Subject: Mobile air-balanced handling arm for die blocks

Hello,

We build handling equipment for toolrooms and training workshops. Our customers lift steel die blocks by hand between pallets, benches and machines, and backs are suffering. We want a mobile pneumatic assist manipulator: an arm on a cart that carries the weight while one person guides it. We expect to sell 60 a year.

The blocks weigh 30 to 50 kg and are 80 to 90 mm thick, dry and deburred. A batch is all one weight. We can only hold a block by one long edge, and its centre of gravity lies up to 70 mm in from that edge. It must be picked up flat and turned a quarter turn, so that it hangs from that edge.

The arm should put a block down anywhere from 0.6 to 1.5 m above the floor, at 2.5 m from the middle of the cart, and swing through 270 degrees. Raising or lowering a balanced block should take no more than 50 N at the handles. Crane beams hang at 3.3 m.

The cart, with its push handle, gets a bay 1.6 m square. It is moved empty, and we can't bolt it down. With 50 kg at full reach we want at least a third in hand against tipping. The goods lift takes 800 kg.

There is shop air at 0.6 to 0.8 MPa but often no socket nearby. If the air fails, the block must stay up and stay held, and nobody should be able to let go of one in mid-air. A parked arm should stay put against a 60 N push at its end. The rooms are dusty.

We are steel fabricators with a machining bay. There is no money for patterns or moulds, and we have two welders. Each machine should cost us under 14,000 euros to build.

Regards

# The design

## What the blocks ask of the arm

A 50 kg block weighs 490 N. With the edge at the root of the fingers, its centre of gravity can lie 300 mm ahead of the gripper's tilt pin, a moment of 147 N·m. Only a rigid arm can hold that level.

The structure must also bear what the air can lift. The lift's limiter can be set no higher than 0.5 MPa, which would stop the lift at about 86 kg. At 2.91 m that is 2.5 kN·m on the column, and I estimate 1.8 kN·m more from the arm itself. I size column, neck and slew bearing for 4.3 kN·m.

## Carrying weight without fighting the operator

| Layout | At the brief's limits | Verdict |
|---|---|---|
| Rope balancer on a jib | A rope can't resist the 147 N·m | Block hangs askew |
| Carriage on a mast | About 3.2 kN·m over rollers 300 mm apart is 10.7 kN a pair; 1% drag on both makes 210 N | Over 50 N |
| Single swinging link | The elbow axis leans up to 25°; 490 × sin 25° = 207 N sideways | Arm runs away |
| Parallel links | Elbow axis stays upright | Chosen |

A motor-driven lift would need a socket, a gearbox and a drive. The site and the cost target rule it out, so an air cylinder balances the links.

The links are 1,440 mm long, 185 mm apart, and swing 25° each way. The forearm is 1,100 mm. The swivel's stop lets the gripper turn outward to within 30° of the forearm's line, where the two together span 1,336 mm. At either end of the lift the pads still reach 1,305 + 106 + 1,336 = 2,747 mm. The grip line moves 609 mm each way from 1,264 mm above the floor.

## A cylinder that pulls evenly

The cylinder has a 140 mm bore and a 32 mm rod. Its rod side, 14,590 mm², pulls down a 340 mm tail behind the upper pivot. A 50 kg block adds 490 × 1.44 = 706 N·m, or 0.14 MPa. I estimate the empty balance at 0.26 MPa, so the loaded one is 0.40 MPa.

The load's moment falls with the cosine of the link angle, so the cylinder's lever should too. With the rod pin 20 mm under the link line, lever divided by cosine stays between 338 and 343 mm over the whole lift. That is an error of under 1% each way, about 10 N at the gripper.

## Links, column and slewing joint

Beyond the tail plates the upper link is a 63.5 mm box with a 4.76 mm wall. At their nose, 840 mm from the elbow pin, about 1.57 kN of work and arm gives 1.32 kN·m. Over roughly 20 cm³ that is 66 MPa in bending, modest for S355. With the forearm square to the links, about 1.6 kN·m of twist adds at most 50 MPa of shear, which S355 also bears.

The column is 158.75 mm pipe with a 6.35 mm wall, 1,402 mm long. At 1,272 mm a hanging block could be set down no higher than 1.37 m, 0.13 m short. Stress is only 4.3 kN·m / 111 cm³ = 39 MPa, and roughly three times that at the edge of the air hole; sway matters more. Picking up 50 kg leans the pipe about 1 mrad, or 3 mm at full reach.

The head turns on two 32014 tapered roller bearings about 131 mm apart, so each takes at most about 33 kN. Their hollow spindle sees 4.3 kN·m / 32.2 cm³ = 133 MPa, and about twice that in the fillet under the lower bearing. It is C45 and pressed into the neck, which keeps welds off the shaft that carries the whole arm. Slewing reverses its stress, so fatigue in that fillet and in the column's welds must be worked out before release. The elbow spindle's shoulder still needs a fillet. The slew spindle's bore carries the supply tube.

Slew, elbow and swivel each turn 300° between polyurethane buffers. They need no motor. Each has the same spring-closed, air-freed caliper with 3 kN of braking force:

| Joint | Brake torque | Push held at the handle frame, 0.40 m beyond the post's axis |
|---|---|---|
| Slew | 3 kN × 79 mm = 237 N·m | 78 N |
| Elbow | 3 kN × 74 mm = 222 N·m | 148 N |
| Swivel | 3 kN × 44 mm = 132 N·m | 330 N |

## Holding and turning a block

Vacuum cups would lose the block with the air, so I use two jaws on toggle links. The 63 mm cylinder gives 1,559 N at 0.5 MPa. On 84 mm work each pad presses with 780 × 32/11 × 39/89 = 990 N. On 90 mm work the toggle stands less steeply and gives about 740 N. A hanging block then needs a friction coefficient of 490 / (2 × 740) = 0.33. A friction grip should hold double, so rubber pads must prove 0.66 on real blocks, or the grip cylinder must grow and the gripper widen with it, as the next size, bore 80, won't fit between side plates 90 mm apart.

The tilt cylinder, also 63 mm, pulls 1,401 N on 126 mm: 176 N·m. That leaves 29 N·m for the gripper's own weight, which I estimate needs 7.

## Standing without floor bolts

Swing-out legs would allow a lighter cart, but one forgotten leg could tip it. I use a fixed 1,190 mm deck of 19 mm plate, about 211 kg, with 75 kg of ballast beneath. Four levelling feet stand 595 mm out from the centre lines. Castors only move the machine, empty and folded.

## Making 60 a year without patterns

| Pieces | Material | Process and what it asks |
|---|---|---|
| Cart, column, neck, head, elbow | S235; bearing housings, slew lug and lift stops S355 | Laser-cut plate, sawn sections and turned rounds, mostly welded; bearing seats, spindle bores and pin holes are finished afterwards |
| Link, forearm and post tubes | S355 | Sawn box section, coped for round bosses |
| Spindles | C45 slew, S355 elbow, 42CrMo4 swivel | Turned, with ground bearing seats |
| Pivot pins | 42CrMo4 | Hardened and ground |
| Brake discs | Stainless 304 | Laser-cut; friction faces stay bare |
| Gripper side plates, back plate and jaw block | 6061-T6 | Laser-cut or milled, doweled |
| Jaws | 42CrMo4 | Laser-cut and reamed |
| Cabinet, door, button covers, filter bracket | DC01 | Laser-cut and bent |
| Pin washers, standoffs | 11SMnPb30 | Turned from bar |

Castings would save welding on the head and elbow, but the brief pays for no patterns. Bearings, calipers, valves, castors, feet and foam padding are bought. The lift cylinder is built to order for its low friction, centre trunnion and rod lock.

## Air lines and lost air

A 10 mm tube runs through the filter-regulator, column and spindle to a receiver and the valve cabinet on the head. A bundle continues inside the lower link and forearm to the valve box on the post.

When the air fails, a lock-up valve shuts, the three brakes close and a 12 kN spring lock grips the lift rod. The rod carries at most 0.5 × 14,590 = 7.3 kN. A check valve in the grip cylinder's port keeps the jaws shut.

Air trapped only at the valve in the box would let the gripper swing down if a tilt tube burst. So the tilt cylinder's rod-side port has a check valve too, which only the "down" signal opens. The cap line can't be its pilot, as the tilt valve's closed centre keeps pressure in it.

"Open" reaches the jaws only when lift pressure is under 0.3 MPa. A 30 kg block balances near 0.35 MPa, so it has to be set down first. The bottom lift stop also bears a block, though, so the jaws could drop it there; a valve tripped just above that stop must keep the pressure up. A leak or the hand bleed can also empty the cylinder under a held block, and let "open" through once air returns. Against that the interlock needs a second signal, not yet designed.

## Assembly and service

The cart comes first, then the column. The spindle is pressed into the coated neck, the neck is bolted on, and disc, seal and lower cone follow. The head closes over them, and a locknut sets the bearings. Hook plates, cylinder, links, elbow, forearm, post and gripper follow, then cabinet and tubes. Foam is stuck to the forearm on the bench, and to the elbow once its pins are in. Each upright joint has a grease nipple, a lip seal and an O-ring dust cap. For service, a hand bleed vents the lift cylinder while the rod lock holds the arm.

## Check against the brief

| Target | Verdict |
|---|---|
| 50 kg, 70 mm in from the edge | Lift and tilt met by calculation; friction to be tested |
| 80 to 90 mm thick | Met; pads travel from 76 to over 110 mm |
| Quarter turn | Met, 90° |
| 2.5 m reach | Met at both ends of the lift: 2.75 m with the block flat, 2.51 m with it hanging |
| 0.6 to 1.5 m height | Hanging block: missed by millimetres at the top; a 140 mm deep one ends 370 mm below the tilt pin, so it rises to 1.264 + 0.609 − 0.370 = 1.503 m, and the column's lean under arm and block takes over 5 mm of that. The column must grow by the whole arm's sag plus clearance. Flat block, set on bearers that clear the lower finger and the valves under the gripper: about 0.62 to 1.8 m, low enough for a 0.6 m bench if the buyer agrees to bearers. The valves reach 99 mm below the tilt pin, or 99 − 40 = 59 mm below an 80 mm block, so bearers 70 mm high must hold it there, at 0.67 m |
| 270° swing | Met, 300° |
| 50 N at the handles | To be tested; seal friction is unknown |
| Under 3.3 m | Met, 3.09 m with the arm up |
| 1.6 m square bay | Met by the cart, 1.40 × 1.29 m; the folded arm still overhangs the bay, so I need to know if that space is free |
| A third against tipping | Estimated factor 1.5 (about 3.5 kN·m holding, 2.3 tipping), which rests on the tallied 696 kg of the next row; to be tested |
| 800 kg | Met by estimate: a tally of the pieces comes to 696 kg; weigh the first machine |
| 0.6 to 0.8 MPa, no socket | Met, all pneumatic |
| Held on lost air, no release aloft | Held: lock and check valves provided, to be tested. No release aloft: missed at the bottom lift stop, where the jaws could drop a block, and after the lift cylinder has emptied |
| 60 N on the parked arm | Met, 78 N at the weakest joint |
| Dusty rooms | Slew, elbow, swivel and link bearings are sealed; the tilt, jaw and trunnion bushes aren't, so their wear is to be tested |
| 60 a year, two welders | Not shown; weld hours are to be worked out |
| 14,000 euros | Not costed; to be done before release |

These weak spots stay open:
- At its top setting the limiter would allow 86 kg, well over the rating. To keep the cart from tipping, it is set and sealed 0.03 MPa over the balance measured with 50 kg on the first machine: by estimate 0.43 MPa, or (0.43 − 0.26) / 0.14 × 50 = 61 kg.
- Each new batch weight needs the loaded regulator reset. It sits 2.36 m above the floor, behind the cabinet door and its twelve screws, so that takes steps until it is moved within reach of the floor.
- With the links low, the forearm sweeps at about 1.47 m, shoulder height, and the elbow above it. Foam 25 mm thick on the flanks of both softens a knock but can't prevent one. It leaves bare the elbow above 1.73 m, with the upper pin's screw heads at 1.83 m, the elbow's brake, and the links, which come down to 1.63 m. These need padding too, and the buyer has to say how people will be kept out of the sweep.

Open points:
- The model that follows doesn't have the valve above the bottom lift stop yet. To be worked out are its place in the head, where the lower link can trip it, its way into the "lower" line, and its trip height: at the gripper, the stop lies only 55 mm below the set-down on a 0.6 m bench.
- That valve and the interlock's second signal hold up the release, and so do the longer column, the fatigue and cost sums, and the tests of pad friction, tipping, lost air and handle force.
- Even with its links level the machine stands 2.58 m high. The brief doesn't say whether the goods lift's door clears that, or its car takes the overhanging arm, so the buyer must be asked.
- A block can be picked up flat only off bearers or where its edge overhangs. The brief names neither; that is a question for the buyer too.

design.py (build123d, millimetres) builds the pieces and their assembly, and ends with product, the parts list, where each made piece names the folder of its shop programs. Its other words: bodies: what moves as one, the first standing still; joins: how the copies of a body hold; joints: a tree, each at 0 in the pose drawn; stops: copies that meet at the end of a range; loops: pins that close a linkage; cables: drawn only; order: each copy with the way it comes from, and how far; show: about six seconds of the product at work; carries: the load of its use; yearly: how many are made in a year; spec: the ratings, loads, sizes and flows of such a product; drives: what moves each axis; tools: tool points with their payload. Part 1 of 4:

FILE: design.py
"""Mobile pneumatic assist manipulator: cart, column, slewing head, parallel links, forearm, drop post and turn-over gripper."""
from collections import namedtuple
from math import acos, atan2, cos, degrees, hypot, radians, sin, sqrt, tan

from build123d import *


# ---------------------------------------------------------------- stock and standards
T05, T2, T3, T5, T6, T8, T10, T13, T16, T19, T25 = 0.46, 1.9, 3.04, 4.76, 6.35, 7.94, 9.53, 12.7, 15.88, 19.05, 25.4  # sheet and plate
TUBE_CORNER, THIN_WALL = 8, 3
PITCH = {4: 0.7, 5: 0.8, 6: 1, 8: 1.25, 10: 1.5, 12: 1.75, 16: 2}
CLEAR = {4: 4.5, 5: 5.5, 6: 6.6, 8: 9, 10: 11, 12: 13.5, 16: 17.5}
CAP_HEAD = {4: (7, 3), 5: (8.5, 4), 6: (10, 5), 8: (13, 6), 10: (16, 8), 12: (18, 10), 16: (24, 14)}  # ISO 4762: head, key
G18, G14, G38, G12 = (9.73, 0.907), (13.16, 1.337), (16.66, 1.337), (20.96, 1.814)  # ISO 228 ports: diameter, pitch
TAB_WASHER = {35: (1.25, 44, 57, 6, 32.5), 45: (1.25, 56, 69, 6, 42.5), 70: (1.5, 85, 98, 8, 66.5)}  # DIN 5406: thickness, rim, tabs, tongue, bore to tongue
NUT_SLOT = {35: (5, 2), 45: (6, 2.5), 70: (8, 3.5)}  # DIN 981: width, depth
HEX_HEAD = {8: (13, 5.3), 10: (16, 6.4), 12: (18, 7.5)}  # ISO 4017: across flats, height
CLINCH_HOLE = 5.4  # self-clinching nut M4
SLIP = 0.02  # play of a pin or bearing ring that is pushed home by hand
RUN = 0.05  # taken off a pin that turns
TIGHT = 0.03  # interference of a bearing ring or bush in its seat
WELD_GAP = 0.3
LOW = (Align.CENTER, Align.CENTER, Align.MIN)
HIGH = (Align.CENTER, Align.CENTER, Align.MAX)
SIDES = (-1, 1)

# ---------------------------------------------------------------- pose and ranges
SLEW, LIFT, FOLD, SWIVEL = 30, 12.5, -108.5, 41.5
TURN_LIMIT, LIFT_LIMIT, TILT_RANGE = 150, 25, 90
SLEW_HOME = -90  # the middle of the slew, so that its dead sector lies over the push handle

# ---------------------------------------------------------------- cart
DECK, DECK_Z, FRAME_H, SKIRT_T = 1190, 270, 41.275, 6.35
LEG, LEG_H = 69.85, 134
BEAM_W = 50.8
CORNER_CUT = LEG / sqrt(2)
SKIRT_L = DECK - 2 * CORNER_CUT + SKIRT_T
BEAM_L = DECK / sqrt(2) - LEG
FRAME_Z = DECK_Z - T19 - FRAME_H
LEG_Z = DECK_Z - LEG_H
BALLAST, BALLAST_AT, BALLAST_HOLES, BALLAST_THREAD = (500, 250), 435, (400, 160), 13
CASTOR_AT, CASTOR_PLATE, CASTOR_HOLES, CASTOR_T = (462, 505), (140, 110), (105, 80), 6  # EN 12532 top plate
WHEEL_D, WHEEL_W, AXLE_D, TRAIL = 150, 50, 20, 45
CASTOR_H = FRAME_Z - T13
FOOT_D, FOOT_H, STEM_L = 95, 20, 160
PUSH_D, PUSH_W, PUSH_Y, PUSH_KNEE, PUSH_BACK, PUSH_R = 31.75, 820, 535, 710, 205, 50
PUSH_FOOT_D, PUSH_PCD, PUSH_GUSSET = 112, 84, (38, 75)

# ---------------------------------------------------------------- column and neck
COLUMN_D, COLUMN_L, COLUMN_CLOCK = 158.75, 1402, 20  # long enough to set a hanging block down at 1.5 m
BASE_D, BASE_PCD, BASE_HOLE, BASE_GUSSET = 360, 300, 120, (88, 95, 340)
BASE_ANGLES = [90 * q + 22.5 * k for q in range(4) for k in (1, 2, 3)]
FLANGE_D, FLANGE_T, FLANGE_PCD, FLANGE_SCREWS, FLANGE_GUSSET = 230, 24, 192, 6, (34, 50)
NECK_D, NECK_L = 139.7, 121
NECK_CAP_D, NECK_CAP_T = 130, T25 - 1  # an open corner on the tube, welded through; the cap is then faced for the brake disc
COLUMN_Z = DECK_Z + T19
NECK_Z = COLUMN_Z + COLUMN_L + FLANGE_T
NECK_TOP = NECK_Z + FLANGE_T + NECK_L + NECK_CAP_T
FILTER_Z, FILTER_OUT, FILTER_NECK = 625, 45, 42  # above the column's foot; ahead of its wall; M42 x 1.5
FILTER_BRACKET, FILTER_SCREWS = (60, 62, 76), (22, 48)  # width, height, reach; screws above the shelf
AIR_HOLE_Z, AIR_HOLE_D, SUPPLY_HOLE_D = 378, 14, 16
LABEL_Z, LABEL_H, LABEL_ANGLE = 765, 150, 72

# ---------------------------------------------------------------- brakes and turning stops
DISC_T = T8
SLEW_DISC_R, ELBOW_DISC_R, SWIVEL_DISC_R = 90, 85, 55
CALIPER_W, CALIPER_H, CALIPER_JAW, CALIPER_HOLES, CALIPER_POT = 32, 36, 22, [(34, -10), (34, 10)], (87, 46, -45, -12)
PAD_X, PAD_D, PAD_GAP = -11, 18, 0.5
LUG_X, LUG_W, LUG_KNEE = 8, 44, 24
SLEW_LUG_PAST, ELBOW_LUG_RISE, ELBOW_LUG_PAST, SWIVEL_LUG_RISE, SWIVEL_LUG_PAST = 46, 21, 39.5, 26, 70
# Each turn ends where the caliper's steel lug meets a buffer on a welded ear, clear of disc and caliper
BUFFER, SMALL_BUFFER = (25, 20, 8, 10), (15, 10, 5, 8)  # diameter, height, stud and its length
Stop = namedtuple("Stop", "reach near far buffer thick")  # the buffers' reach, both faces of the lug, and the ear's thickness
SLEW_STOP = Stop(116, -CALIPER_W / 2 - T25, -CALIPER_W / 2, BUFFER, NECK_CAP_T)
ELBOW_STOP = Stop(107.5, CALIPER_W / 2, CALIPER_W / 2 + T19, BUFFER, T19)
SWIVEL_STOP = Stop(63, CALIPER_W / 2, CALIPER_W / 2 + T13, SMALL_BUFFER, T16)
EAR_ROOT, NIPPLE = 37, 6  # degrees to each side of an ear's middle; grease nipple M6

# ---------------------------------------------------------------- slew bearing
SLEW_BEARING, SLEW_SEAL, SLEW_NUT = (70, 110, 25), (80, 110, 10), (70, 2, 92, 14)  # 32014; lip seal; KM14
SPIGOT, SPINDLE_BORE, DISC_SPACER, SLEW_DISC_PCD, SLEW_DISC_SCREWS = 10, 31.75, (130, 92), 110, 8
SPINDLE_FOOT, SPINDLE_TIGHT = 70, 0.05  # the spindle is pressed into the neck's flange and cap, H7/r6
SLEW_CORNER = 1.5  # of the 32014's bore, and the root of the shoulder that it stands on
HEAD_Z = NECK_TOP + 60
HUB_D, HUB_H, HUB_ROOM, HUB_FLANGE_D, HUB_FLANGE_T, HUB_PCD = 130, 190, 22, 196, 12, 164
SLEW_CAP_D, SLEW_CAP_RECESS, GREASE_HOLE = 114.3, (96, 9), 24
HUB_ANGLES = [h + a for h in (0, 180) for a in (-45, -15, 15, 45)]
SLEW_DISC_Z = NECK_TOP + T16 + DISC_T / 2 - HEAD_Z

# ---------------------------------------------------------------- links
LINK, LINK_SPACING, LINK_TUBE, TAIL = 1440, 185, 63.5, 340
TAIL_DROP = 20  # of the rod's pin under the link's line: with the trunnion's place, it keeps the lift even at every height
BOSS_D, BOSS_L, BOSS_BORE = 69.85, 140, 44.45
LINK_BEARING, PIN_D, TAIL_PIN_D, PIN_THREAD = (25, 52, 20.6), 20, 25, 22  # 3205-2RS
RING_D, RING_T, RING_PILOT, FLOAT = 33, 3, 5, 0.5  # side ring; end play of each pivot's floating bearing
INNER = BOSS_L + 2 * RING_T
OUTER = INNER + 2 * T13
TAIL_END_R, TAIL_MID_R, TAIL_NOSE, TAIL_HOLES = 40, 72, 600, (-238, 497)
LINK_HOLES, BUNDLE_HOLE = (270, 1260), 24
STOP_AT, STOP_W, STOP_D, STOP_H, WEB_DROP, WEB_W = 120, 44.45, 40, 15, 59, 60

# ---------------------------------------------------------------- head, from its underside
HEAD_L, HEAD_H, HEAD_CHAMFER, HEAD_TONGUE, SHELF_TOP, REAR_WALL_Z = 220, 633, (50, 38), 145, 176, 345
PIVOT_Z = 499
LOWER_Z = PIVOT_Z - LINK_SPACING
HOOK_H, HOOK_W, HOOK_HOLE = 162, 132, (-205, 135)
HOOK_COLUMNS, HOOK_ROWS = (-72, 10, 92), (20, 82, 144)
HOOK_DOWEL, HOOK_DOWELS = (10, 24), [(-72, 51), (92, 113)]
TRUNNION = (-268, -228)
TRUNNION_D, TRUNNION_T, TRUNNION_HOLES, TRUNNION_SPIGOT, TRUNNION_BUSH = 146, 13, 80, 50, (25, 32, 25)
HEAD_HOLE, HEAD_HOLE_D, REAR_HOLE_Y, REAR_HOLE_D = (-62, 252), 24, 30, 28
STANDOFF_L = 22
CABINET_HOLES = [(x, z) for x in (-80, 80) for z in (200, 470)]
TANK_X, TANK_D, TANK_HOLES = -50, 152, (182, 590)

# lift cylinder, bore 140, along its axis from the trunnion
LIFT_BORE, LIFT_BARREL, LIFT_COVER, LIFT_TIES, LIFT_ROD = 140, 150, 160, 124, 32
LIFT_FLOOR, LIFT_ROOF, LIFT_COVER_T, LIFT_NOSE = -327, 228, 50, 60
LIFT_EYE, LIFT_ROD_L = (25, 60, 31, 94, 33.5, 24), 740  # ISO 12240-4 series K: bore, eye, width, length, shank, thread M24 x 2
ROD_LOCK_L, LOCK_PORT_Y, BREAK_VALVE_L, LIFT_PORT_L = 140, 40, 16, 31  # the rod lock lies in the barrel, the hose-break valve in the port
TAIL_PIN = (TAIL_DROP * sin(radians(LIFT)) - TAIL * cos(radians(LIFT)), PIVOT_Z - TAIL * sin(radians(LIFT)) - TAIL_DROP * cos(radians(LIFT)))
LIFT_SPAN = hypot(TAIL_PIN[0] - TRUNNION[0], TAIL_PIN[1] - TRUNNION[1])
LIFT_LEAN = degrees(atan2(TAIL_PIN[0] - TRUNNION[0], TAIL_PIN[1] - TRUNNION[1]))

# cabinet, from the middle of its back
CABINET_W, CABINET_H, CABINET_D, CABINET_CHAMFER, CABINET_AT = 300, 396, 238, (70, 45), (15, 355)
BEND_R, DOOR_GAP, DOOR_TAB, DOOR_SCREW_IN = 2, 0.2, (240, 58), 42
DOOR_SCREWS = [s * y for s in SIDES for y in (58, 84, 110)]
HOSE_HOLE, BRAKE_HOLE, CABINET_BUNDLE, BULKHEAD_HOLE = (-18, 84), (128, 60), (160, 60), 20.5
LOCK_HOLE, EXHAUST_HOLE, EXHAUST, EXHAUST_STUD = (-18, 52), (80, 75), (66, 26, 14), 12
VALVE_PLATE, VALVE_FOOT, VALVE_SCREWS = (270, 366), 5, 84
CABINET_VALVES = {"Manifold": [(-75, -25, 0)], "Pilot regulator": [(-75, 157, 0), (-75, 60, 0)], "Pressure limiter": [(-75, 14, 0)],  # x, y, turn
                  "Hold shuttle": [(-4, 112, 90)], "Weight valve": [(-4, 8, 90)], "Lowering valve": [(-4, -96, 90)], "Precision regulator": [(70, -50, 0)],
                  "Selector": [(70, 75, 0)], "Park valve": [(70, 20, 0)], "Lock-up valve": [(62, -126, 0)], "Tube connector": [(70, CABINET_BUNDLE[0], 0)]}

# ---------------------------------------------------------------- elbow, from the lower pin
ELBOW_X, ELBOW_FRONT, ELBOW_BACK, ELBOW_DROP, ELBOW_RISE, ELBOW_PLATE_X, ELBOW_SHELF = 106, 166, 35, 46, 78, 45, 52
ELBOW_BEARING, ELBOW_SEAL, ELBOW_NUT = (45, 75, 20), (55, 75, 8), (45, 1.5, 65, 10)  # 32009; lip seal; KM9
ELBOW_D, ELBOW_H, ELBOW_Z, ELBOW_ROOM, ELBOW_PCD, TIE_D = 101.6, 163, -83, 22, 90, 25.4
SEAL_ROOM, CAP_SPIGOT, CAP_T, CAP_PLAY = 2, 6, 8, 0.2
CORD, GLAND = 1.5, (2, 1.2)  # O-ring in each dust cap; its groove's width, and depth below the bore

# ---------------------------------------------------------------- forearm and swivel, from the forearm's underside
FOREARM, FOREARM_TUBE, FOREARM_TAIL, FOREARM_HOLE, SPINDLE_CROSS = 1100, 76.2, 135, 960, 18
FOAM_T, FOREARM_FOAM, FOREARM_FOAM_X, ELBOW_FOAM, ELBOW_FOAM_AT, FOAM_HOLE = 25, (840, 60), 480, (190, 116), (65, 18), 40  # thicker than the pin screws' heads stand out
FOREARM_Z = ELBOW_Z - DISC_T / 2 - ELBOW_LUG_RISE - FOREARM_TUBE
HOUSING_Z = ELBOW_Z - FOREARM_Z
SWIVEL_BEARING, SWIVEL_SEAL, SWIVEL_NUT = (35, 62, 18), (45, 62, 7), (35, 1.5, 52, 9)  # 32007; lip seal; KM7
SWIVEL_D, SWIVEL_H, SWIVEL_ROOM, SWIVEL_NECK, SWIVEL_KEY, SWIVEL_NIPPLE_TURN = 76.2, 112, 21, 45, 36, 70
POST_FLANGE_D, POST_FLANGE_Z, POST_FLANGE_T, POST_PCD, POST_PILOT = 84, -80, 12, 64, (25, 5)

# ---------------------------------------------------------------- post and handles
POST, TILT_Z, POST_BOSS_D, POST_BOSS_L, TILT_BUSH = 50.8, -810, 57.15, 86, (20, 26, 20, 32, 2)  # flanged bush: bore, outside, length, flange
TILT_X, TILT_TOP, TILT_LUG, TILT_EYE_W = -126, -164, (62, 17), 20
TILT_BORE, TILT_BARREL, TILT_COVER, TILT_TIES, TILT_ROD = 63, 69, 75, 56.5, 20  # bore, tie rods, rod and ports as ISO 15552
TILT_ROOF, TILT_FLOOR, TILT_COVER_T = -76, -368, 34
TILT_EYE = (16, 42, 21, 64, 22, 16)  # ISO 8139, thread M16 x 1.5
HANDLE_D, HANDLE_R, HANDLE_X, HANDLE_Y, HANDLE_TOP, HANDLE_DROP, HANDLE_RAIL = 28.575, 43, 380, 200, -267, 612, 82
HANDLE_PLATE, HANDLE_SCREWS = (48, 90), (22, 64)
BUTTON_BOX, BUTTON_FRONT, BUTTON_PITCH, BUTTON_D = (101.6, 76.2, 66), 20, (30, 38), 16
BUTTON_COVER_LIP, BUTTON_COVER_W, BUTTON_EARS, BUTTON_SCREW, COVER_PLAY = 22, 84, (94.5, 58), 14, 0.25
BOX_W, BOX_H, BOX_D, LID_D, BOX_WALL, BOX_Z, BOX_SCREWS = 120, 226, 76, 58, 3, -212, 170
BOX_PLATE, BOX_POSTS = (100, 192), (104, 210)
BOX_VALVES = {"Tilt valve": (-33, -10, 90), "Grip valve": (33, -10, 90), "Junction block": (0, 0, 90), "Interlock": (0, 66, 0), "Run shuttle": (0, -70, 0)}  # x, y, turn
BOX_TOP_HOLE, BOX_LOW_HOLES = (22, 61), [(-22, 52), (22, 52)]

# ---------------------------------------------------------------- gripper, from the tilt pin
GRIP_W = POST_BOSS_L + 2 * TILT_BUSH[4] + 0.4
GRIP_H, GRIP_NOSE_R, GRIP_FRONT, ROD_PIN_Z = 106, 27, -167, 85
BACK_X, BLOCK_X, GRIP_ROWS = -45, -155, (-42, -14, 14, 42)
GRIP_DOWEL, GRIP_DOWEL_IN = (6, 16), 7  # in the middle of each row of screws
BLOCK_L, BLOCK_BACK, SLOT_Z = 40, -147, 26
JAW_PIVOT, JAW_TAIL, JAW_TIP, FINGER_FACE, FINGER_T, FINGER_PAD, PAD_T = (-176, 46), 39, 124, 2, 14, 70, 6
CROSS_X, CROSS_Z, CROSS_L, CROSS_H, TOGGLE_PIN = -126, 14, 18, 44, 8
GUIDE_L, JAW_PLAY = 38, 0.8
GRIP_BODY, GRIP_BODY_L, GRIP_HOLES, GRIP_STROKE, GRIP_PORTS = 76, 52, 60, 20, (10, 40)  # compact cylinder, bore 63
GRIP_OPEN = 11  # of that stroke, until the pads lie parallel on work 84 thick; they open to 113 and shut to 76
SENSOR, SENSOR_Y, SENSOR_SCREWS, SENSOR_PORTS, SENSOR_NUB = (40, 12, 10), -19, 32, 11, 8  # under the cylinder
SENSOR_AHEAD = 1.5  # toward the rod, midway between the piston's places on the thickest and the thinnest work
TOGGLE_RUN, TOGGLE_RISE = JAW_PIVOT[0] + JAW_TAIL - CROSS_X, JAW_PIVOT[1] - CROSS_Z
TOGGLE_L = hypot(TOGGLE_RUN, TOGGLE_RISE)
TILT_SPAN = TILT_TOP - TILT_Z - ROD_PIN_Z
TILT_STROKE = hypot(TILT_X + ROD_PIN_Z, TILT_TOP - TILT_Z - TILT_X) - TILT_SPAN  # a quarter turn, from cap to stop tube
TILT_PISTON, TILT_ROD_L = TILT_ROOF - TILT_FLOOR - TILT_STROKE, TILT_SPAN - 0.6 * TILT_EYE[3] + TILT_FLOOR + TILT_STROKE


# ---------------------------------------------------------------- sketches and features used throughout
def polar(radius, angle):
    return radius * cos(radians(angle)), radius * sin(radians(angle))


def turned(angle, x, y, *radius):
    return (*polar(hypot(x, y), degrees(atan2(y, x)) + angle), *radius)


def grid(width, height):
    return [(x * width / 2, y * height / 2) for x in SIDES for y in SIDES]


def outline(*corners, plane=Plane.XY):
    """A flat shape through corners (x, y) or (x, y, radius)."""
    with BuildSketch() as shape:
        with BuildLine():
            Polyline(*[c[:2] for c in corners], close=True)
        make_face()
        for x, y, radius in (c for c in corners if len(c) == 3):
            fillet(shape.vertices().sort_by_distance((x, y, 0))[0], radius)
    face = shape.sketch.face()
    return plane * (face if face.normal_at().Z > 0 else -face)


def box_section(width, height, wall, plane=Plane.XY):
    with BuildSketch(plane) as section:
        RectangleRounded(width, height, TUBE_CORNER)
        RectangleRounded(width - 2 * wall, height - 2 * wall, TUBE_CORNER - wall, mode=Mode.SUBTRACT)
    return section.sketch


def ring(outside, inside, plane=Plane.XY):
    with BuildSketch(plane) as section:
        Circle(outside / 2)
        Circle(inside / 2, mode=Mode.SUBTRACT)
    return section.sketch


def hexagon(across_flats, plane=Plane.XY):
    with BuildSketch(plane) as section:
        RegularPolygon(across_flats / 2, 6, major_radius=False)
    return section.sketch


def folded(points, thickness, radius, plane):
    """The section of a bent sheet whose middle runs through the points."""
    with BuildSketch(plane) as section:
        with BuildLine():
            FilletPolyline(*points, radius=radius + thickness / 2)
        trace(line_width=thickness)
    return section.sketch


def contour(steps, lead, bore=False):
    """Points (diameter, z) along steps (diameter, up to z), with a lead-in on each outer corner but a groove's."""
    way, points, start = -1 if bore else 1, [], 0
    size = [way * d for d, _ in steps]
    groove = [0 < k < len(steps) - 1 and not bore and size[k - 1] > size[k] < size[k + 1] for k in range(len(steps))]
    for k, (d, end) in enumerate(steps):
        before = lead if k == 0 else 0 if groove[k - 1] else min(lead, max(size[k] - size[k - 1], 0) / 4)
        after = lead if k == len(steps) - 1 else 0 if groove[k + 1] else min(lead, max(size[k] - size[k + 1], 0) / 4)
        before, after = (before, after) if d else (0, 0)
        points += [(d - 2 * way * before, start), (d, start + before)] if before else [(d, start)]
        points += [(d, end - after), (d - 2 * way * after, end)] if after else [(d, end)]
        start = end
    return points


def half_section(outside, inside=None, lead=0.5):
    """What a turned piece is revolved from."""
    bore = contour(inside or [(0, outside[-1][1])], lead, bore=True)
    return outline(*[(d / 2, z) for d, z in contour(outside, lead) + bore[::-1]], plane=Plane.XZ)


def blind_thread(size, depth):
    """A tapped hole at each current location, drilled two pitches deeper."""
    Hole(size / 2, depth)
    Hole(round(size - PITCH[size] + 0.01, 1) / 2, depth + 2 * PITCH[size])


def cope_start(tube, wall, boss):
    """How far from a boss's axis the square-cut walls of a coped tube end."""
    return round(sqrt((boss / 2) ** 2 - (tube / 2 - wall) ** 2) + 0.2, 1)


def seat_y(stop, side):
    """Where a buffer sits, seen from the lug at that end of its turn."""
    return (stop.far if side > 0 else stop.near) + side * stop.buffer[1]


def buffer_seats(stop):
    """Both seats on a stop's ear, each with its z toward the lug."""
    return [Rot(0, 0, s * TURN_LIMIT) * Pos(stop.reach, seat_y(stop, s), stop.thick / 2) * Rot(90 * s, 0, 0) for s in SIDES]


def eared_ring(outside, inside, stop):
    """A ring with the ear that carries both buffers of a turning stop."""
    diameter, _, stud, length = stop.buffer
    near, far, deep = stop.reach - diameter / 2, stop.reach + diameter / 2, length + 4 * PITCH[stud]
    flanks = [[turned(s * TURN_LIMIT, *corner) for corner in ((near - 2, seat_y(stop, s)), (far, seat_y(stop, s)), (far, seat_y(stop, s) + s * deep, 3))] for s in SIDES]
    middle = 180 + degrees(atan2(stop.near + stop.far, 2 * stop.reach))
    with BuildPart() as plate:
        with BuildSketch():
            Circle(outside / 2)
            add(outline((0, 0), polar(outside / 2 - 2, middle + EAR_ROOT), *flanks[0], *flanks[1][::-1], polar(outside / 2 - 2, middle - EAR_ROOT)))
            Circle(inside / 2, mode=Mode.SUBTRACT)
        extrude(amount=stop.thick)
        for seat in buffer_seats(stop):
            with Locations(seat):
                blind_thread(stud, length + 2 * PITCH[stud])
    return plate.part


def nipple_seat(diameter, z, turn=0):
    """Where a housing's grease nipple sits, between its two bearings."""
    return Rot(0, 0, turn) * Pos(diameter / 2, 0, z) * Plane.YZ.location


# ================================================================ cart
def deck_ballast_holes():
    return [tuple((Rot(0, 0, 90 * q) * Pos(x, y + BALLAST_AT)).position)[:2] for q in range(4) for x, y in grid(*BALLAST_HOLES)]


BASE_SCREWS = [polar(BASE_PCD / 2, COLUMN_CLOCK + a) for a in BASE_ANGLES]
PUSH_SCREWS = [(s * PUSH_W / 2 + x, PUSH_Y + y) for s in SIDES for x, y in (polar(PUSH_PCD / 2, 45 + 90 * q) for q in range(4))]


def make_deck():
    half, cut = DECK / 2, DECK / 2 - CORNER_CUT
    with BuildPart() as deck:
        extrude(outline((half, -cut), (half, cut), (cut, half), (-cut, half), (-half, cut), (-half, -cut), (-cut, -half), (cut, -half)), T19)
        with Locations(*BASE_SCREWS):
            Hole(16 / 2)
        with Locations(*PUSH_SCREWS):
            Hole(10 / 2)
        with Locations(*deck_ballast_holes()):
            blind_thread(8, BALLAST_THREAD)
    return deck.part


def make_skirt():
    long, short = (SKIRT_L + SKIRT_T) / 2, (SKIRT_L - SKIRT_T) / 2
    with BuildPart() as skirt:
        extrude(outline((-short, -SKIRT_T / 2), (short, -SKIRT_T / 2), (long, SKIRT_T / 2), (-long, SKIRT_T / 2)), FRAME_H / 2, both=True)
    return skirt.part


def make_beam():
    with BuildPart() as beam:
        extrude(box_section(BEAM_W, FRAME_H, T5, Plane.YZ), BEAM_L)
        with Locations((BEAM_L / 2, 0, -FRAME_H / 2)):
            Hole(5 / 2, 2 * T5)  # vent
    return beam.part


def make_frame_centre():
    with BuildPart() as centre:
        extrude(box_section(LEG, LEG, T6), FRAME_H)
    return centre.part


def make_leg():
    with BuildPart() as leg:
        extrude(box_section(LEG, LEG, T6), LEG_H)
    return leg.part


def make_leg_cap():
    with BuildPart() as cap:
        with BuildSketch():
            RectangleRounded(LEG - 4, LEG - 4, TUBE_CORNER - 2)
        extrude(amount=T5)
    return cap.part


def make_leg_floor():
    with BuildPart() as floor:
        with BuildSketch():
            RectangleRounded(LEG - 4, LEG - 4, TUBE_CORNER - 2)
        extrude(amount=T19)
        Hole(16 / 2)
    return floor.part


def make_castor_plate():
    with BuildPart() as plate:
        with BuildSketch():
            RectangleRounded(CASTOR_PLATE[0] + 6, CASTOR_PLATE[1] + 6, 6)
        extrude(amount=T13)
        with Locations(*grid(*CASTOR_HOLES)):
            Hole(10 / 2)
    return plate.part


def make_ballast():
    with BuildPart() as ballast:
        with BuildSketch():
            RectangleRounded(*BALLAST, 15)
        extrude(amount=T19)
        with Locations(*grid(*BALLAST_HOLES)):
            Hole(CLEAR[8] / 2)
    return ballast.part


PUSH_PATH = [(-PUSH_W / 2, 0, 0), (-PUSH_W / 2, 0, PUSH_KNEE), (-PUSH_W / 2, PUSH_BACK, PUSH_KNEE + PUSH_BACK),
             (PUSH_W / 2, PUSH_BACK, PUSH_KNEE + PUSH_BACK), (PUSH_W / 2, 0, PUSH_KNEE), (PUSH_W / 2, 0, 0)]


def bent_tube(corners, diameter, wall, radius):
    with BuildPart() as tube:
        with BuildLine() as path:
            FilletPolyline(*corners, radius=radius)
        sweep(ring(diameter, diameter - 2 * wall, Plane(corners[0], z_dir=Vector(corners[1]) - Vector(corners[0]))), path.line)
    return tube.part


def make_push_handle():
    return bent_tube(PUSH_PATH, PUSH_D, THIN_WALL, PUSH_R)


def make_push_foot():
    with BuildPart() as foot:
        extrude(ring(PUSH_FOOT_D, 12), T10)
        with PolarLocations(PUSH_PCD / 2, 4, 45):
            Hole(CLEAR[10] / 2)
    return foot.part


def make_push_gusset():
    reach, height = PUSH_GUSSET
    with BuildPart() as gusset:
        extrude(outline((5, 0), (reach, 0), (reach, 8), (5, height), (0, height), (0, 5)), T6)
    return gusset.part


# ================================================================ column and neck
def make_column():
    with BuildPart() as column:
        extrude(ring(COLUMN_D, COLUMN_D - 2 * T6), COLUMN_L)
        with Locations(Plane.YZ.offset(COLUMN_D / 2) * Pos(0, AIR_HOLE_Z)):
            Hole(SUPPLY_HOLE_D / 2, 2 * T6)
        with Locations(Plane.XZ.offset(COLUMN_D / 2)), Locations(*[(0, FILTER_Z + z) for z in FILTER_SCREWS]):
            Hole(5 / 2, 2 * T6)
    return column.part


def make_column_base():
    with BuildPart() as base:
        extrude(ring(BASE_D, BASE_HOLE), T19)
        with Locations(*BASE_SCREWS):
            Hole(CLEAR[16] / 2)
    return base.part


def make_base_gusset():
    reach, knee, height = BASE_GUSSET
    with BuildPart() as gusset:
        extrude(outline((10, 0), (reach, 0), (reach, knee, 60), (10, height), (0, height), (0, 10)), T13)
    return gusset.part


def make_flange_gusset():
    reach, height = FLANGE_GUSSET
    with BuildPart() as gusset:
        extrude(outline((6, 0), (reach, 0), (reach, 8), (6, height), (0, height), (0, 6)), T10)
    return gusset.part


FLANGE = [(FLANGE_D, FLANGE_T)], [(SPINDLE_FOOT, FLANGE_T)], 1


def make_column_flange():
    with BuildPart() as flange:
        revolve(half_section(*FLANGE))
        with PolarLocations(FLANGE_PCD / 2, FLANGE_SCREWS):
            Hole(16 / 2)
    return flange.part


def make_neck_flange():
    with BuildPart() as flange:
        revolve(half_section(*FLANGE))
        with PolarLocations(FLANGE_PCD / 2, FLANGE_SCREWS):
            Hole(CLEAR[16] / 2)
    return flange.part


def make_neck_tube():
    with BuildPart() as tube:
        extrude(ring(NECK_D, NECK_D - 2 * T6), NECK_L)
        with Locations(Plane.XZ.offset(-NECK_D / 2) * Pos(0, NECK_L / 2)):
            Hole(4 / 2, 2 * T6)  # vent
    return tube.part


def make_neck_cap():
    with BuildPart() as cap:
        add(eared_ring(NECK_CAP_D, SLEW_SEAL[0], SLEW_STOP))
        with PolarLocations(SLEW_DISC_PCD / 2, SLEW_DISC_SCREWS):
            Hole(10 / 2)
    return cap.part


def washer_t(nut):
    return TAB_WASHER[nut[0]][0]


def slot_length(nut):
    return washer_t(nut) + nut[3] + 2


def slot_section(nut):
    """Width and depth of the groove for a tab washer's tongue."""
    *_, tongue, to_tongue = TAB_WASHER[nut[0]]
    return tongue + 1, nut[0] - to_tongue + 0.5


def spindle_top(shoulder, nut_seat, bearing, nut):
    """Steps of a spindle above its shoulder: the lower cone's tight seat, a waist, the adjusting cone's sliding seat, the thread's relief and the thread."""
    (size, pitch), width = nut[:2], bearing[2]
    return [(size + TIGHT, shoulder + width), (size - 1, nut_seat - width), (size - SLIP, nut_seat - 3), (size - 1.5 * pitch, nut_seat + 1), (size, nut_seat + slot_length(nut))]


SPINDLE_Z = NECK_Z - SPIGOT
SLEW_SHOULDER = HEAD_Z + SLEW_SEAL[2] + SEAL_ROOM - SPINDLE_Z
# The spigot that centres the neck on the column, the seat in the flange, a waist that stands on the flange, and the seat in the cap
SPINDLE_ROOT = [(SPINDLE_FOOT - RUN, SPIGOT), (SPINDLE_FOOT + SPINDLE_TIGHT, SPIGOT + FLANGE_T), (SLEW_SEAL[0] - 2, SPIGOT + FLANGE_T + NECK_L), (SLEW_SEAL[0] + SPINDLE_TIGHT, NECK_TOP - SPINDLE_Z)]
SLEW_SPINDLE = [*SPINDLE_ROOT, (SLEW_SEAL[0] - RUN, SLEW_SHOULDER), *spindle_top(SLEW_SHOULDER, HEAD_Z + HUB_H - HUB_ROOM - SPINDLE_Z, SLEW_BEARING, SLEW_NUT)], None, 1


def tab_slot(steps, nut):
    """The groove in a spindle's thread that the tab washer's tongue lies in."""
    top, (width, depth) = steps[-1][1], slot_section(nut)
    with Locations((nut[0] / 2, 0, top)):
        Box(2 * depth, width, 2 * slot_length(nut), mode=Mode.SUBTRACT)
    with Locations(Plane.YZ.offset(nut[0] / 2) * Pos(0, top - slot_length(nut))):
        Hole(width / 2, depth)


def make_slew_spindle():
    with BuildPart() as spindle:
        revolve(half_section(*SLEW_SPINDLE))
        fillet(spindle.edges().sort_by_distance((0, 0, SLEW_SHOULDER)).filter_by(GeomType.CIRCLE)[0], SLEW_CORNER)
        Hole(SPINDLE_BORE / 2)
        tab_slot(SLEW_SPINDLE[0], SLEW_NUT)
    return spindle.part


def make_disc_spacer():
    with BuildPart() as spacer:
        extrude(ring(*DISC_SPACER), T16)
        with PolarLocations(SLEW_DISC_PCD / 2, SLEW_DISC_SCREWS):
            Hole(CLEAR[10] / 2)
    return spacer.part


def make_slew_disc():
    with BuildPart() as disc:
        extrude(ring(2 * SLEW_DISC_R, SLEW_SEAL[0] + WELD_GAP), DISC_T)
        with PolarLocations(SLEW_DISC_PCD / 2, SLEW_DISC_SCREWS):
            Hole(CLEAR[10] / 2)
    return disc.part


def make_filter_bracket():
    width, height, reach = FILTER_BRACKET
    with BuildPart() as bracket:
        extrude(folded([(-T3 / 2, height), (-T3 / 2, T3 / 2), (-reach, T3 / 2)], T3, T3, Plane.YZ), width / 2, both=True)
        with Locations((0, -FILTER_OUT)):
            Hole((FILTER_NECK + 0.5) / 2)
        with Locations(Plane.XZ), Locations(*[(0, z) for z in FILTER_SCREWS]):
            Hole(CLEAR[5] / 2)
    return bracket.part


def make_rating_plate():
    with BuildPart() as plate:
        revolve(outline((COLUMN_D / 2, 0), (COLUMN_D / 2 + T05, 0), (COLUMN_D / 2 + T05, LABEL_H), (COLUMN_D / 2, LABEL_H), plane=Plane.XZ), revolution_arc=LABEL_ANGLE)
    return plate.part


# ================================================================ head
def housing_bore(height, room, bearing, seal):
    """Steps of a bore for a lip seal and two opposed cups."""
    _, cup, width = bearing
    return [(cup - TIGHT, seal[2] + SEAL_ROOM + width), (cup - 8, height - room - width), (cup - TIGHT, height)]


SLEW_HUB = [(HUB_FLANGE_D, HUB_FLANGE_T), (HUB_D - 0.1, HUB_H)], housing_bore(HUB_H, HUB_ROOM, SLEW_BEARING, SLEW_SEAL), 1
HUB_SCREWS = [polar(HUB_PCD / 2, a) for a in HUB_ANGLES]
HUB_FLATS = INNER - 2
HUB_NIPPLE = nipple_seat(HUB_D - 0.1, HUB_H / 2)


def make_slew_hub():
    with BuildPart() as hub:
        revolve(half_section(*SLEW_HUB))
        Box(2 * HUB_FLANGE_D, HUB_FLATS, HUB_H, align=LOW, mode=Mode.INTERSECT)
        with Locations(*HUB_SCREWS):
            Hole(CLEAR[12] / 2)
        with Locations(HUB_NIPPLE):
            Hole(NIPPLE / 2, HUB_D / 4)
    return hub.part


def cap_steps(bore, outside, inside=None):
    (width, depth), spigot = GLAND, bore - CAP_PLAY
    return [(spigot, (CAP_SPIGOT - width) / 2), (bore - 2 * depth, (CAP_SPIGOT + width) / 2), (spigot, CAP_SPIGOT), (outside, CAP_SPIGOT + CAP_T)], inside, 0.8


SLEW_CAP = cap_steps(SLEW_BEARING[1], SLEW_CAP_D, [SLEW_CAP_RECESS, (SUPPLY_HOLE_D, CAP_SPIGOT + CAP_T)])


def make_slew_cap():
    """It covers the upper bearing and its locknut; the supply tube passes through its middle."""
    return sleeve(SLEW_CAP)


HOOK_SCREWS = [(x, z) for x in HOOK_COLUMNS for z in HOOK_ROWS[::2]]
HOOK_SMALL_SCREWS = [(x, HOOK_ROWS[1]) for x in HOOK_COLUMNS]
HEAD_PINS = [(0, LOWER_Z), (0, PIVOT_Z)]
TANK_SCREWS = [(TANK_X, z) for z in TANK_HOLES]


def make_head_cheek():
    half, (in_x, in_z) = HEAD_L / 2, HEAD_CHAMFER
    with BuildPart() as cheek:
        extrude(outline((-half, 0), (half, 0), (half, HEAD_H - in_z, 20), (half - in_x, HEAD_H, 20), (in_x - half, HEAD_H, 20), (-half, HEAD_H - in_z, 20)), T13)
        with Locations(*HEAD_PINS):
            Hole(PIN_D / 2)
        with Locations(*HOOK_SCREWS):
            Hole(12 / 2)
        with Locations(*HOOK_DOWELS):
            Hole((HOOK_DOWEL[0] - TIGHT) / 2)
        with Locations(*HOOK_SMALL_SCREWS, *CABINET_HOLES, *TANK_SCREWS):
            Hole(8 / 2)
        with Locations(HEAD_HOLE):
            Hole(HEAD_HOLE_D / 2)
    return cheek.part


def make_head_floor():
    with BuildPart() as floor:
        extrude(outline((-HEAD_L / 2, -INNER / 2), (HEAD_TONGUE, -INNER / 2), (HEAD_TONGUE, INNER / 2), (-HEAD_L / 2, INNER / 2)), T19)
        Hole((HUB_D + WELD_GAP) / 2)
        with Locations(*HUB_SCREWS):
            Hole(12 / 2)
    return floor.part


def make_head_shelf():
    with BuildPart() as shelf:
        Box(HEAD_L - 2 * T10, INNER, T10, align=LOW)
        Hole((HUB_D + 2) / 2)
    return shelf.part


WALL_Z = HUB_FLANGE_T + T19


def make_head_front():
    with BuildPart() as wall:
        Box(SHELF_TOP - WALL_Z, INNER, T10, align=(Align.MIN, Align.CENTER, Align.MIN))
        with Locations((HUB_H / 2 - WALL_Z, 0)):
            Hole(GREASE_HOLE / 2)  # for the grease gun
    return wall.part


def make_head_rear():
    with BuildPart() as wall:
        Box(REAR_WALL_Z - WALL_Z, INNER, T10, align=(Align.MIN, Align.CENTER, Align.MIN))
        with Locations((HEAD_HOLE[1] - WALL_Z, REAR_HOLE_Y)):
            Hole(REAR_HOLE_D / 2)
    return wall.part


def make_head_cap():
    with BuildPart() as cap:
        Box(HEAD_L - 2 * HEAD_CHAMFER[0] - 14, INNER, T10, align=LOW)
    return cap.part


def make_stop_plate():
    with BuildPart() as plate:
        Box(STOP_W, INNER, T25)
        Hole(8 / 2)
    return plate.part


def caliper_lug(thick, *corners):
    """A plate that carries a caliper and meets the buffers; the disc's rim is at x = 0 and its middle at y = 0."""
    with BuildPart() as lug:
        extrude(outline(*corners), thick)
        with Locations(*CALIPER_HOLES):
            Hole(CLEAR[8] / 2)
    return lug.part


def make_slew_lug():
    rise, far = HUB_FLANGE_T - SLEW_DISC_Z, LUG_X + LUG_W
    return caliper_lug(T25, (LUG_X, -SLEW_LUG_PAST, 5), (far, -SLEW_LUG_PAST, 5), (far, rise), (LUG_X, rise))


def make_caliper_lug():
    """Its top slopes away under the raised lower link."""
    far, top = FOREARM_TAIL - ELBOW_DISC_R, ELBOW_STOP.reach + BUFFER[0] / 2 + 2 - ELBOW_DISC_R
    return caliper_lug(T19, (LUG_X, -ELBOW_LUG_PAST), (top, -ELBOW_LUG_PAST), (far, -LUG_KNEE, 5), (far, ELBOW_LUG_RISE), (LUG_X, ELBOW_LUG_RISE))


def make_swivel_lug():
    far, foot = LUG_X + LUG_W, SWIVEL_STOP.reach + SMALL_BUFFER[0] / 2 + 4 - SWIVEL_DISC_R
    return caliper_lug(T13, (0, -SWIVEL_LUG_PAST), (foot, -SWIVEL_LUG_PAST, 3), (far, -LUG_KNEE, 10), (far, SWIVEL_LUG_RISE), (0, SWIVEL_LUG_RISE))


TRUNNION_SCREWS = [(TRUNNION[0] + x, TRUNNION[1] + z) for x, z in grid(TRUNNION_HOLES, TRUNNION_HOLES)]


def make_hook_plate():
    x, z = TRUNNION
    back, front = x - HOOK_W / 2, x + HOOK_W / 2
    with BuildPart() as plate:
        extrude(outline((HEAD_L / 2, 0, 5), (HEAD_L / 2, HOOK_H, 5), (back + 40, HOOK_H, 25), (back, HOOK_H - 36, 25), (back, z - HOOK_W / 2, HOOK_W / 2 - 2),
                        (front, z - HOOK_W / 2, HOOK_W / 2 - 2), (front, -36, 20), (front + 40, 0, 20)), T13)
        with Locations(*HOOK_SCREWS):
            Hole(CLEAR[12] / 2)
        with Locations(*HOOK_SMALL_SCREWS):
            Hole(CLEAR[8] / 2)
        with Locations(*HOOK_DOWELS):
            Hole((HOOK_DOWEL[0] + TIGHT) / 2)
        with Locations(TRUNNION):
            Hole(TRUNNION_SPIGOT / 2)
        with Locations(*TRUNNION_SCREWS):
            Hole(12 / 2)
        with Locations(HOOK_HOLE):
            Hole(20 / 2)  # sling eye
    return plate.part


TRUNNION_FLANGE = [(TRUNNION_SPIGOT - RUN, T13), (TRUNNION_D, T13 + TRUNNION_T), (TRUNNION_SPIGOT, T13 + TRUNNION_T + 5)], [(TRUNNION_BUSH[1], TRUNNION_BUSH[2]), (TRUNNION_BUSH[0] + 2, T13 + TRUNNION_T + 5)], 0.8


def make_trunnion_flange():
    with BuildPart() as flange:
        revolve(half_section(*TRUNNION_FLANGE))
        with Locations(*grid(TRUNNION_HOLES, TRUNNION_HOLES)):
            Hole(CLEAR[12] / 2)
    return flange.part


STANDOFF = [(19.05, STANDOFF_L)], [(CLEAR[8], STANDOFF_L)], 0.5


def make_standoff():
    with BuildPart() as standoff:
        revolve(half_section(*STANDOFF))
    return standoff.part


CABINET_SCREWS = [(x - CABINET_AT[0], z - CABINET_AT[1]) for x, z in CABINET_HOLES]
CABINET_INLET = (HEAD_HOLE[0] - CABINET_AT[0], HEAD_HOLE[1] - CABINET_AT[1])
CABINET_EAVE = CABINET_D - CABINET_CHAMFER[1]
CABINET_FLAT = CABINET_H / 2 - CABINET_CHAMFER[0]
CORNER = BEND_R + T2
CABINET_SIDE_H = CABINET_H / 2 - CORNER - 0.5
CABINET_TOP_W = CABINET_W / 2 - CORNER - 0.5


def make_cabinet():
    side, top = (CABINET_W - T2) / 2, (CABINET_H - T2) / 2
    with BuildPart() as cabinet:
        extrude(folded([(-side, CABINET_D), (-side, T2 / 2), (side, T2 / 2), (side, CABINET_D)], T2, BEND_R, Plane.XZ), CABINET_SIDE_H, both=True)
        for s in SIDES:
            extrude(outline((s * CABINET_H / 2, CABINET_EAVE), (s * CABINET_H / 2, CABINET_D), (s * CABINET_FLAT, CABINET_D), plane=Plane.YZ), CABINET_W, both=True, mode=Mode.SUBTRACT)
        extrude(folded([(-top, CABINET_EAVE - T2), (-top, T2 / 2), (top, T2 / 2), (top, CABINET_EAVE - T2)], T2, BEND_R, Plane.YZ), CABINET_TOP_W, both=True)
        with Locations(*CABINET_SCREWS):
            Hole(CLEAR[8] / 2)
        with Locations(CABINET_INLET):
            Hole(HEAD_HOLE_D / 2)
        with Locations(Plane.YZ), Locations(*[(y, CABINET_D - DOOR_SCREW_IN) for y in DOOR_SCREWS]):
            Hole(CLEAR[4] / 2)
        with Locations(Plane.YZ.offset(side) * Pos(CABINET_BUNDLE)):
            Hole(BUNDLE_HOLE / 2, T2)
        with Locations(Plane.XZ.offset(top) * Pos(HOSE_HOLE)):
            Hole(BULKHEAD_HOLE / 2, T2)
        with Locations(Plane.XZ.offset(top)):
            with Locations(BRAKE_HOLE, LOCK_HOLE):
                Hole(AIR_HOLE_D / 2, T2)
            with Locations(EXHAUST_HOLE):
                Hole((EXHAUST_STUD + 0.5) / 2, T2)
    return cabinet.part


DOOR_W = CABINET_W - 2 * T2
DOOR_ANGLE = degrees(atan2(*CABINET_CHAMFER[::-1]))
DOOR_KNEE = CABINET_FLAT - T2 / 2 * tan(radians(DOOR_ANGLE / 2))
DOOR_SLOPE, DOOR_RELIEF = 82, 2.5


def make_door():
    run, drop = polar(DOOR_SLOPE, DOOR_ANGLE)
    face, side, (tab_h, tab_d) = -T2 / 2, (DOOR_W - T2) / 2, DOOR_TAB
    with BuildPart() as door:
        extrude(folded([(-DOOR_KNEE - run, face - drop), (-DOOR_KNEE, face), (DOOR_KNEE, face), (DOOR_KNEE + run, face - drop)], T2, BEND_R, Plane.YZ), DOOR_W / 2 - DOOR_GAP, both=True)
        with Locations(*[(s * DOOR_W / 2, 0) for s in SIDES]):
            Box(2 * (CORNER + 1), tab_h + 2 * DOOR_RELIEF, 4 * T2, mode=Mode.SUBTRACT)
        extrude(folded([(-side, -tab_d), (-side, face), (side, face), (side, -tab_d)], T2, BEND_R, Plane.XZ), tab_h / 2, both=True)
        with Locations(Plane.YZ), Locations(*[(y, -DOOR_SCREW_IN) for y in DOOR_SCREWS]):
            Hole(CLINCH_HOLE / 2)
    return door.part


def valve_screws(spots):
    return [(x + dx, y + dy) for x, y, turn in spots for dx, dy in (polar(s * VALVE_SCREWS / 2, turn) for s in SIDES)]


CABINET_VALVE_SCREWS = valve_screws(spot for spots in CABINET_VALVES.values() for spot in spots)
BOX_VALVE_SCREWS = valve_screws(BOX_VALVES.values())


def make_valve_plate():
    with BuildPart() as plate:
        with BuildSketch():
            RectangleRounded(*VALVE_PLATE, 8)
        extrude(amount=T6)
        with Locations(*CABINET_SCREWS):
            Hole(CLEAR[8] / 2)
        with Locations(CABINET_INLET):
            Hole(HEAD_HOLE_D)  # clears the grommet
        with Locations(*CABINET_VALVE_SCREWS):
            Hole(5 / 2)
    return plate.part


# ================================================================ links
LINK_COPE = cope_start(LINK_TUBE, T5, BOSS_D)


def link_tube(holes, hole_d):
    with BuildPart() as tube:
        extrude(box_section(LINK_TUBE, LINK_TUBE, T5, Plane.YZ.offset(LINK_COPE)), LINK - 2 * LINK_COPE)
        with Locations(Plane.XZ), Locations((0, 0), (LINK, 0)):
            Hole(BOSS_D / 2)
        with Locations(*[(x, 0, -LINK_TUBE / 2) for x in holes]):
            Hole(hole_d / 2, 2 * T5)
    return tube.part


def make_upper_link():
    return link_tube(LINK_HOLES[:1], 5)  # vent


def make_lower_link():
    return link_tube(LINK_HOLES, BUNDLE_HOLE)


LINK_BOSS = [(BOSS_D, BOSS_L)], [(LINK_BEARING[1] - TIGHT, LINK_BEARING[2]), (BOSS_BORE, BOSS_L - LINK_BEARING[2] - FLOAT), (LINK_BEARING[1] + SLIP, BOSS_L)], 0.8


def make_link_boss():
    """One bearing is pressed to its shoulder and locates the link; the other slides in its seat."""
    with BuildPart() as boss:
        revolve(half_section(*LINK_BOSS))
    return boss.part


def tail_tangent(side):
    """Where a tail plate's upper or lower edge runs into its round end."""
    rise = side * TAIL_MID_R + TAIL_DROP
    x, y = polar(TAIL_END_R, degrees(atan2(rise, TAIL) + side * acos(TAIL_END_R / hypot(TAIL, rise))))
    return x - TAIL, y - TAIL_DROP


def make_tail_plate():
    with BuildPart() as plate:
        nose = LINK_TUBE / 2 - TUBE_CORNER / 2
        extrude(outline(tail_tangent(-1), (0, -TAIL_MID_R, 150), (TAIL_NOSE, -nose, 5), (TAIL_NOSE, nose, 5), (0, TAIL_MID_R, 150), tail_tangent(1)), T10)
        with Locations((-TAIL, -TAIL_DROP)):
            Cylinder(TAIL_END_R, T10, align=LOW)
            Hole(TAIL_PIN_D / 2)
        Hole((BOSS_D + WELD_GAP) / 2)
        with Locations(*[(x, 0) for x in TAIL_HOLES]):
            Hole(10 / 2)
    return plate.part


def make_tail_web():
    with BuildPart() as web:
        Box(WEB_W, LINK_TUBE, T13, align=LOW)
    return web.part


def pin_steps(diameter, length):
    return [(diameter, length)], None, 1


def axle(diameter, length, screw, depth):
    """A pin with a tapped hole in each end."""
    with BuildPart() as pin:
        revolve(half_section(*pin_steps(diameter, length)))
        with Locations((0, 0, 0), (0, 0, length)):
            blind_thread(screw, depth)
    return pin.part


PIN_SHORT = 0.4  # the end screws of a link pin draw the cheeks onto the side rings and bearings
TAIL_W = LINK_TUBE + 2 * T10
GRIP_OUTER = GRIP_W + 2 * T10
LINK_PIN = PIN_D - SLIP, OUTER - PIN_SHORT, 12, PIN_THREAD
TAIL_AXLE = TAIL_PIN_D - RUN, TAIL_W, 12, PIN_THREAD
TILT_PIN = TILT_BUSH[0] - RUN, GRIP_OUTER, 8, 17
ROD_PIN = TILT_EYE[0] - RUN, GRIP_OUTER, 8, 17


def make_link_pin():
    return axle(*LINK_PIN)


def make_tail_pin():
    return axle(*TAIL_AXLE)


def sleeve(steps):
    with BuildPart() as part:
        revolve(half_section(*steps))
    return part.part


def tube_steps(outside, bore, length):
    return [(outside, length)], [(bore, length)], 0.4


BEARING_SPACER = tube_steps(31.75, 25.4, BOSS_L - 2 * LINK_BEARING[2])
TAIL_SPACER = tube_steps(31.75, 25.4, (LINK_TUBE - LIFT_EYE[2]) / 2 - 0.5)
PIN_WASHER = tube_steps(31.75, CLEAR[12], 4)


def make_bearing_spacer():
    return sleeve(BEARING_SPACER)


def make_tail_spacer():
    return sleeve(TAIL_SPACER)


def make_pin_washer():
    return sleeve(PIN_WASHER)


RING_L = RING_T + LINK_BEARING[2] + RING_PILOT
SIDE_RING = [(RING_D, RING_T), (LINK_BEARING[0] - SLIP, RING_L)], [(PIN_D + SLIP, RING_L)], 0.8


def make_side_ring():
    """Its spigot passes through the bearing and centres the spacer; its flange is faced to suit the welded fork, and leads into it."""
    return sleeve(SIDE_RING)


# ================================================================ elbow and forearm
ELBOW_PINS = [(0, 0), (0, LINK_SPACING)]


def make_elbow_cheek():
    with BuildPart() as cheek:
        extrude(outline((-ELBOW_BACK, -ELBOW_DROP, 42), (ELBOW_FRONT, -ELBOW_DROP, 6), (ELBOW_FRONT, ELBOW_RISE, 20), (-ELBOW_BACK, LINK_SPACING + 82, ELBOW_BACK - 1)), T13)
        with Locations(*ELBOW_PINS):
            Hole(PIN_D / 2)
    return cheek.part


def make_elbow_plate():
    back, front = ELBOW_PLATE_X - ELBOW_X, ELBOW_FRONT - ELBOW_X
    with BuildPart() as plate:
        extrude(outline((back, -INNER / 2), (front, -INNER / 2), (front, INNER / 2), (back, INNER / 2)), T13)
        Hole((ELBOW_D + WELD_GAP) / 2)
    return plate.part


def make_elbow_stop():
    return eared_ring(2 * (ELBOW_FRONT - ELBOW_X), ELBOW_D + WELD_GAP, ELBOW_STOP)


def make_elbow_tie():
    with BuildPart() as tie:
        Cylinder(TIE_D / 2, INNER, align=LOW)
    return tie.part


ELBOW_HOUSING = [(ELBOW_D, ELBOW_H)], housing_bore(ELBOW_H, ELBOW_ROOM, ELBOW_BEARING, ELBOW_SEAL), 1
ELBOW_THREAD = 11

ELBOW_NIPPLE = nipple_seat(ELBOW_D, ELBOW_H / 2)


def make_elbow_housing():
    with BuildPart() as housing:
        revolve(half_section(*ELBOW_HOUSING))
        with PolarLocations(ELBOW_PCD / 2, 6, 30):
            blind_thread(6, ELBOW_THREAD)
        with Locations(ELBOW_NIPPLE):
            Hole(NIPPLE / 2, ELBOW_D / 4)
    return housing.part


ELBOW_CAP, SWIVEL_CAP = cap_steps(ELBOW_BEARING[1], 88.9), cap_steps(SWIVEL_BEARING[1], SWIVEL_D)


def make_elbow_cap():
    return sleeve(ELBOW_CAP)


def make_swivel_cap():
    return sleeve(SWIVEL_CAP)


def make_elbow_disc():
    with BuildPart() as disc:
        extrude(ring(2 * ELBOW_DISC_R, ELBOW_SEAL[1] + 0.5), DISC_T)
        with PolarLocations(ELBOW_PCD / 2, 6, 30):
            Hole(CLEAR[6] / 2)
    return disc.part


ELBOW_SHOULDER = HOUSING_Z + ELBOW_SEAL[2] + SEAL_ROOM
ELBOW_SPINDLE = [(ELBOW_SEAL[0] - RUN, ELBOW_SHOULDER), *spindle_top(ELBOW_SHOULDER, HOUSING_Z + ELBOW_H - ELBOW_ROOM, ELBOW_BEARING, ELBOW_NUT)], None, 1


def make_elbow_spindle():
    with BuildPart() as spindle:
        revolve(half_section(*ELBOW_SPINDLE))
        with Locations(Plane.YZ * Pos(0, FOREARM_TUBE / 2)):
            Hole(SPINDLE_CROSS / 2)  # way for the tube bundle
        tab_slot(ELBOW_SPINDLE[0], ELBOW_NUT)
    return spindle.part


FOREARM_COPE = cope_start(FOREARM_TUBE, T5, SWIVEL_D)
FOREARM_BRAKE_HOLE, FOREARM_BORE = FOREARM - 215, ELBOW_SEAL[0] + 0.1


def make_forearm():
    with BuildPart() as tube:
        extrude(box_section(FOREARM_TUBE, FOREARM_TUBE, T5, Plane.YZ.offset(-FOREARM_TAIL)), FOREARM_TAIL + FOREARM - FOREARM_COPE)
        Hole(FOREARM_BORE / 2)
        with Locations((FOREARM, 0)):
            Hole(SWIVEL_D / 2)
        with Locations((FOREARM_HOLE, 0, FOREARM_TUBE / 2)):
            Hole(BUNDLE_HOLE / 2, 2 * T5)
        with Locations((FOREARM_BRAKE_HOLE, 0, -FOREARM_TUBE / 2)):
            Hole(AIR_HOLE_D / 2, 2 * T5)
    return tube.part


FOREARM_END_HOLE = -12


def make_forearm_end():
    with BuildPart() as end:
        with BuildSketch():
            RectangleRounded(FOREARM_TUBE - 4, FOREARM_TUBE - 4, TUBE_CORNER - 2)
        extrude(amount=T5)
        with Locations((0, FOREARM_END_HOLE)):
            Hole(BUNDLE_HOLE / 2)
    return end.part


SWIVEL_HOUSING = [(SWIVEL_D, SWIVEL_H)], housing_bore(SWIVEL_H, SWIVEL_ROOM, SWIVEL_BEARING, SWIVEL_SEAL), 1
SWIVEL_NIPPLE = nipple_seat(SWIVEL_D, SWIVEL_H / 2, SWIVEL_NIPPLE_TURN)


def make_swivel_housing():
    with BuildPart() as housing:
        revolve(half_section(*SWIVEL_HOUSING))
        with Locations(SWIVEL_NIPPLE):
            Hole(NIPPLE / 2, SWIVEL_D / 4)
    return housing.part


SWIVEL_Z = POST_FLANGE_Z - POST_PILOT[1]
SWIVEL_DISC_Z = -SWIVEL_LUG_RISE - DISC_T / 2
SWIVEL_SHOULDER = SWIVEL_SEAL[2] + SEAL_ROOM
SWIVEL_SPINDLE = ([(POST_PILOT[0] - RUN, POST_PILOT[1]), (POST_FLANGE_D, POST_PILOT[1] + POST_FLANGE_T), (SWIVEL_NECK, SWIVEL_DISC_Z + DISC_T - 0.5 - SWIVEL_Z),
                   *spindle_top(SWIVEL_SHOULDER - SWIVEL_Z, SWIVEL_H - SWIVEL_ROOM - SWIVEL_Z, SWIVEL_BEARING, SWIVEL_NUT)], None, 0.8)
SEAL_RING = tube_steps(SWIVEL_SEAL[0] - RUN, SWIVEL_BEARING[0] + 0.1, SWIVEL_SHOULDER - SWIVEL_DISC_Z - DISC_T)
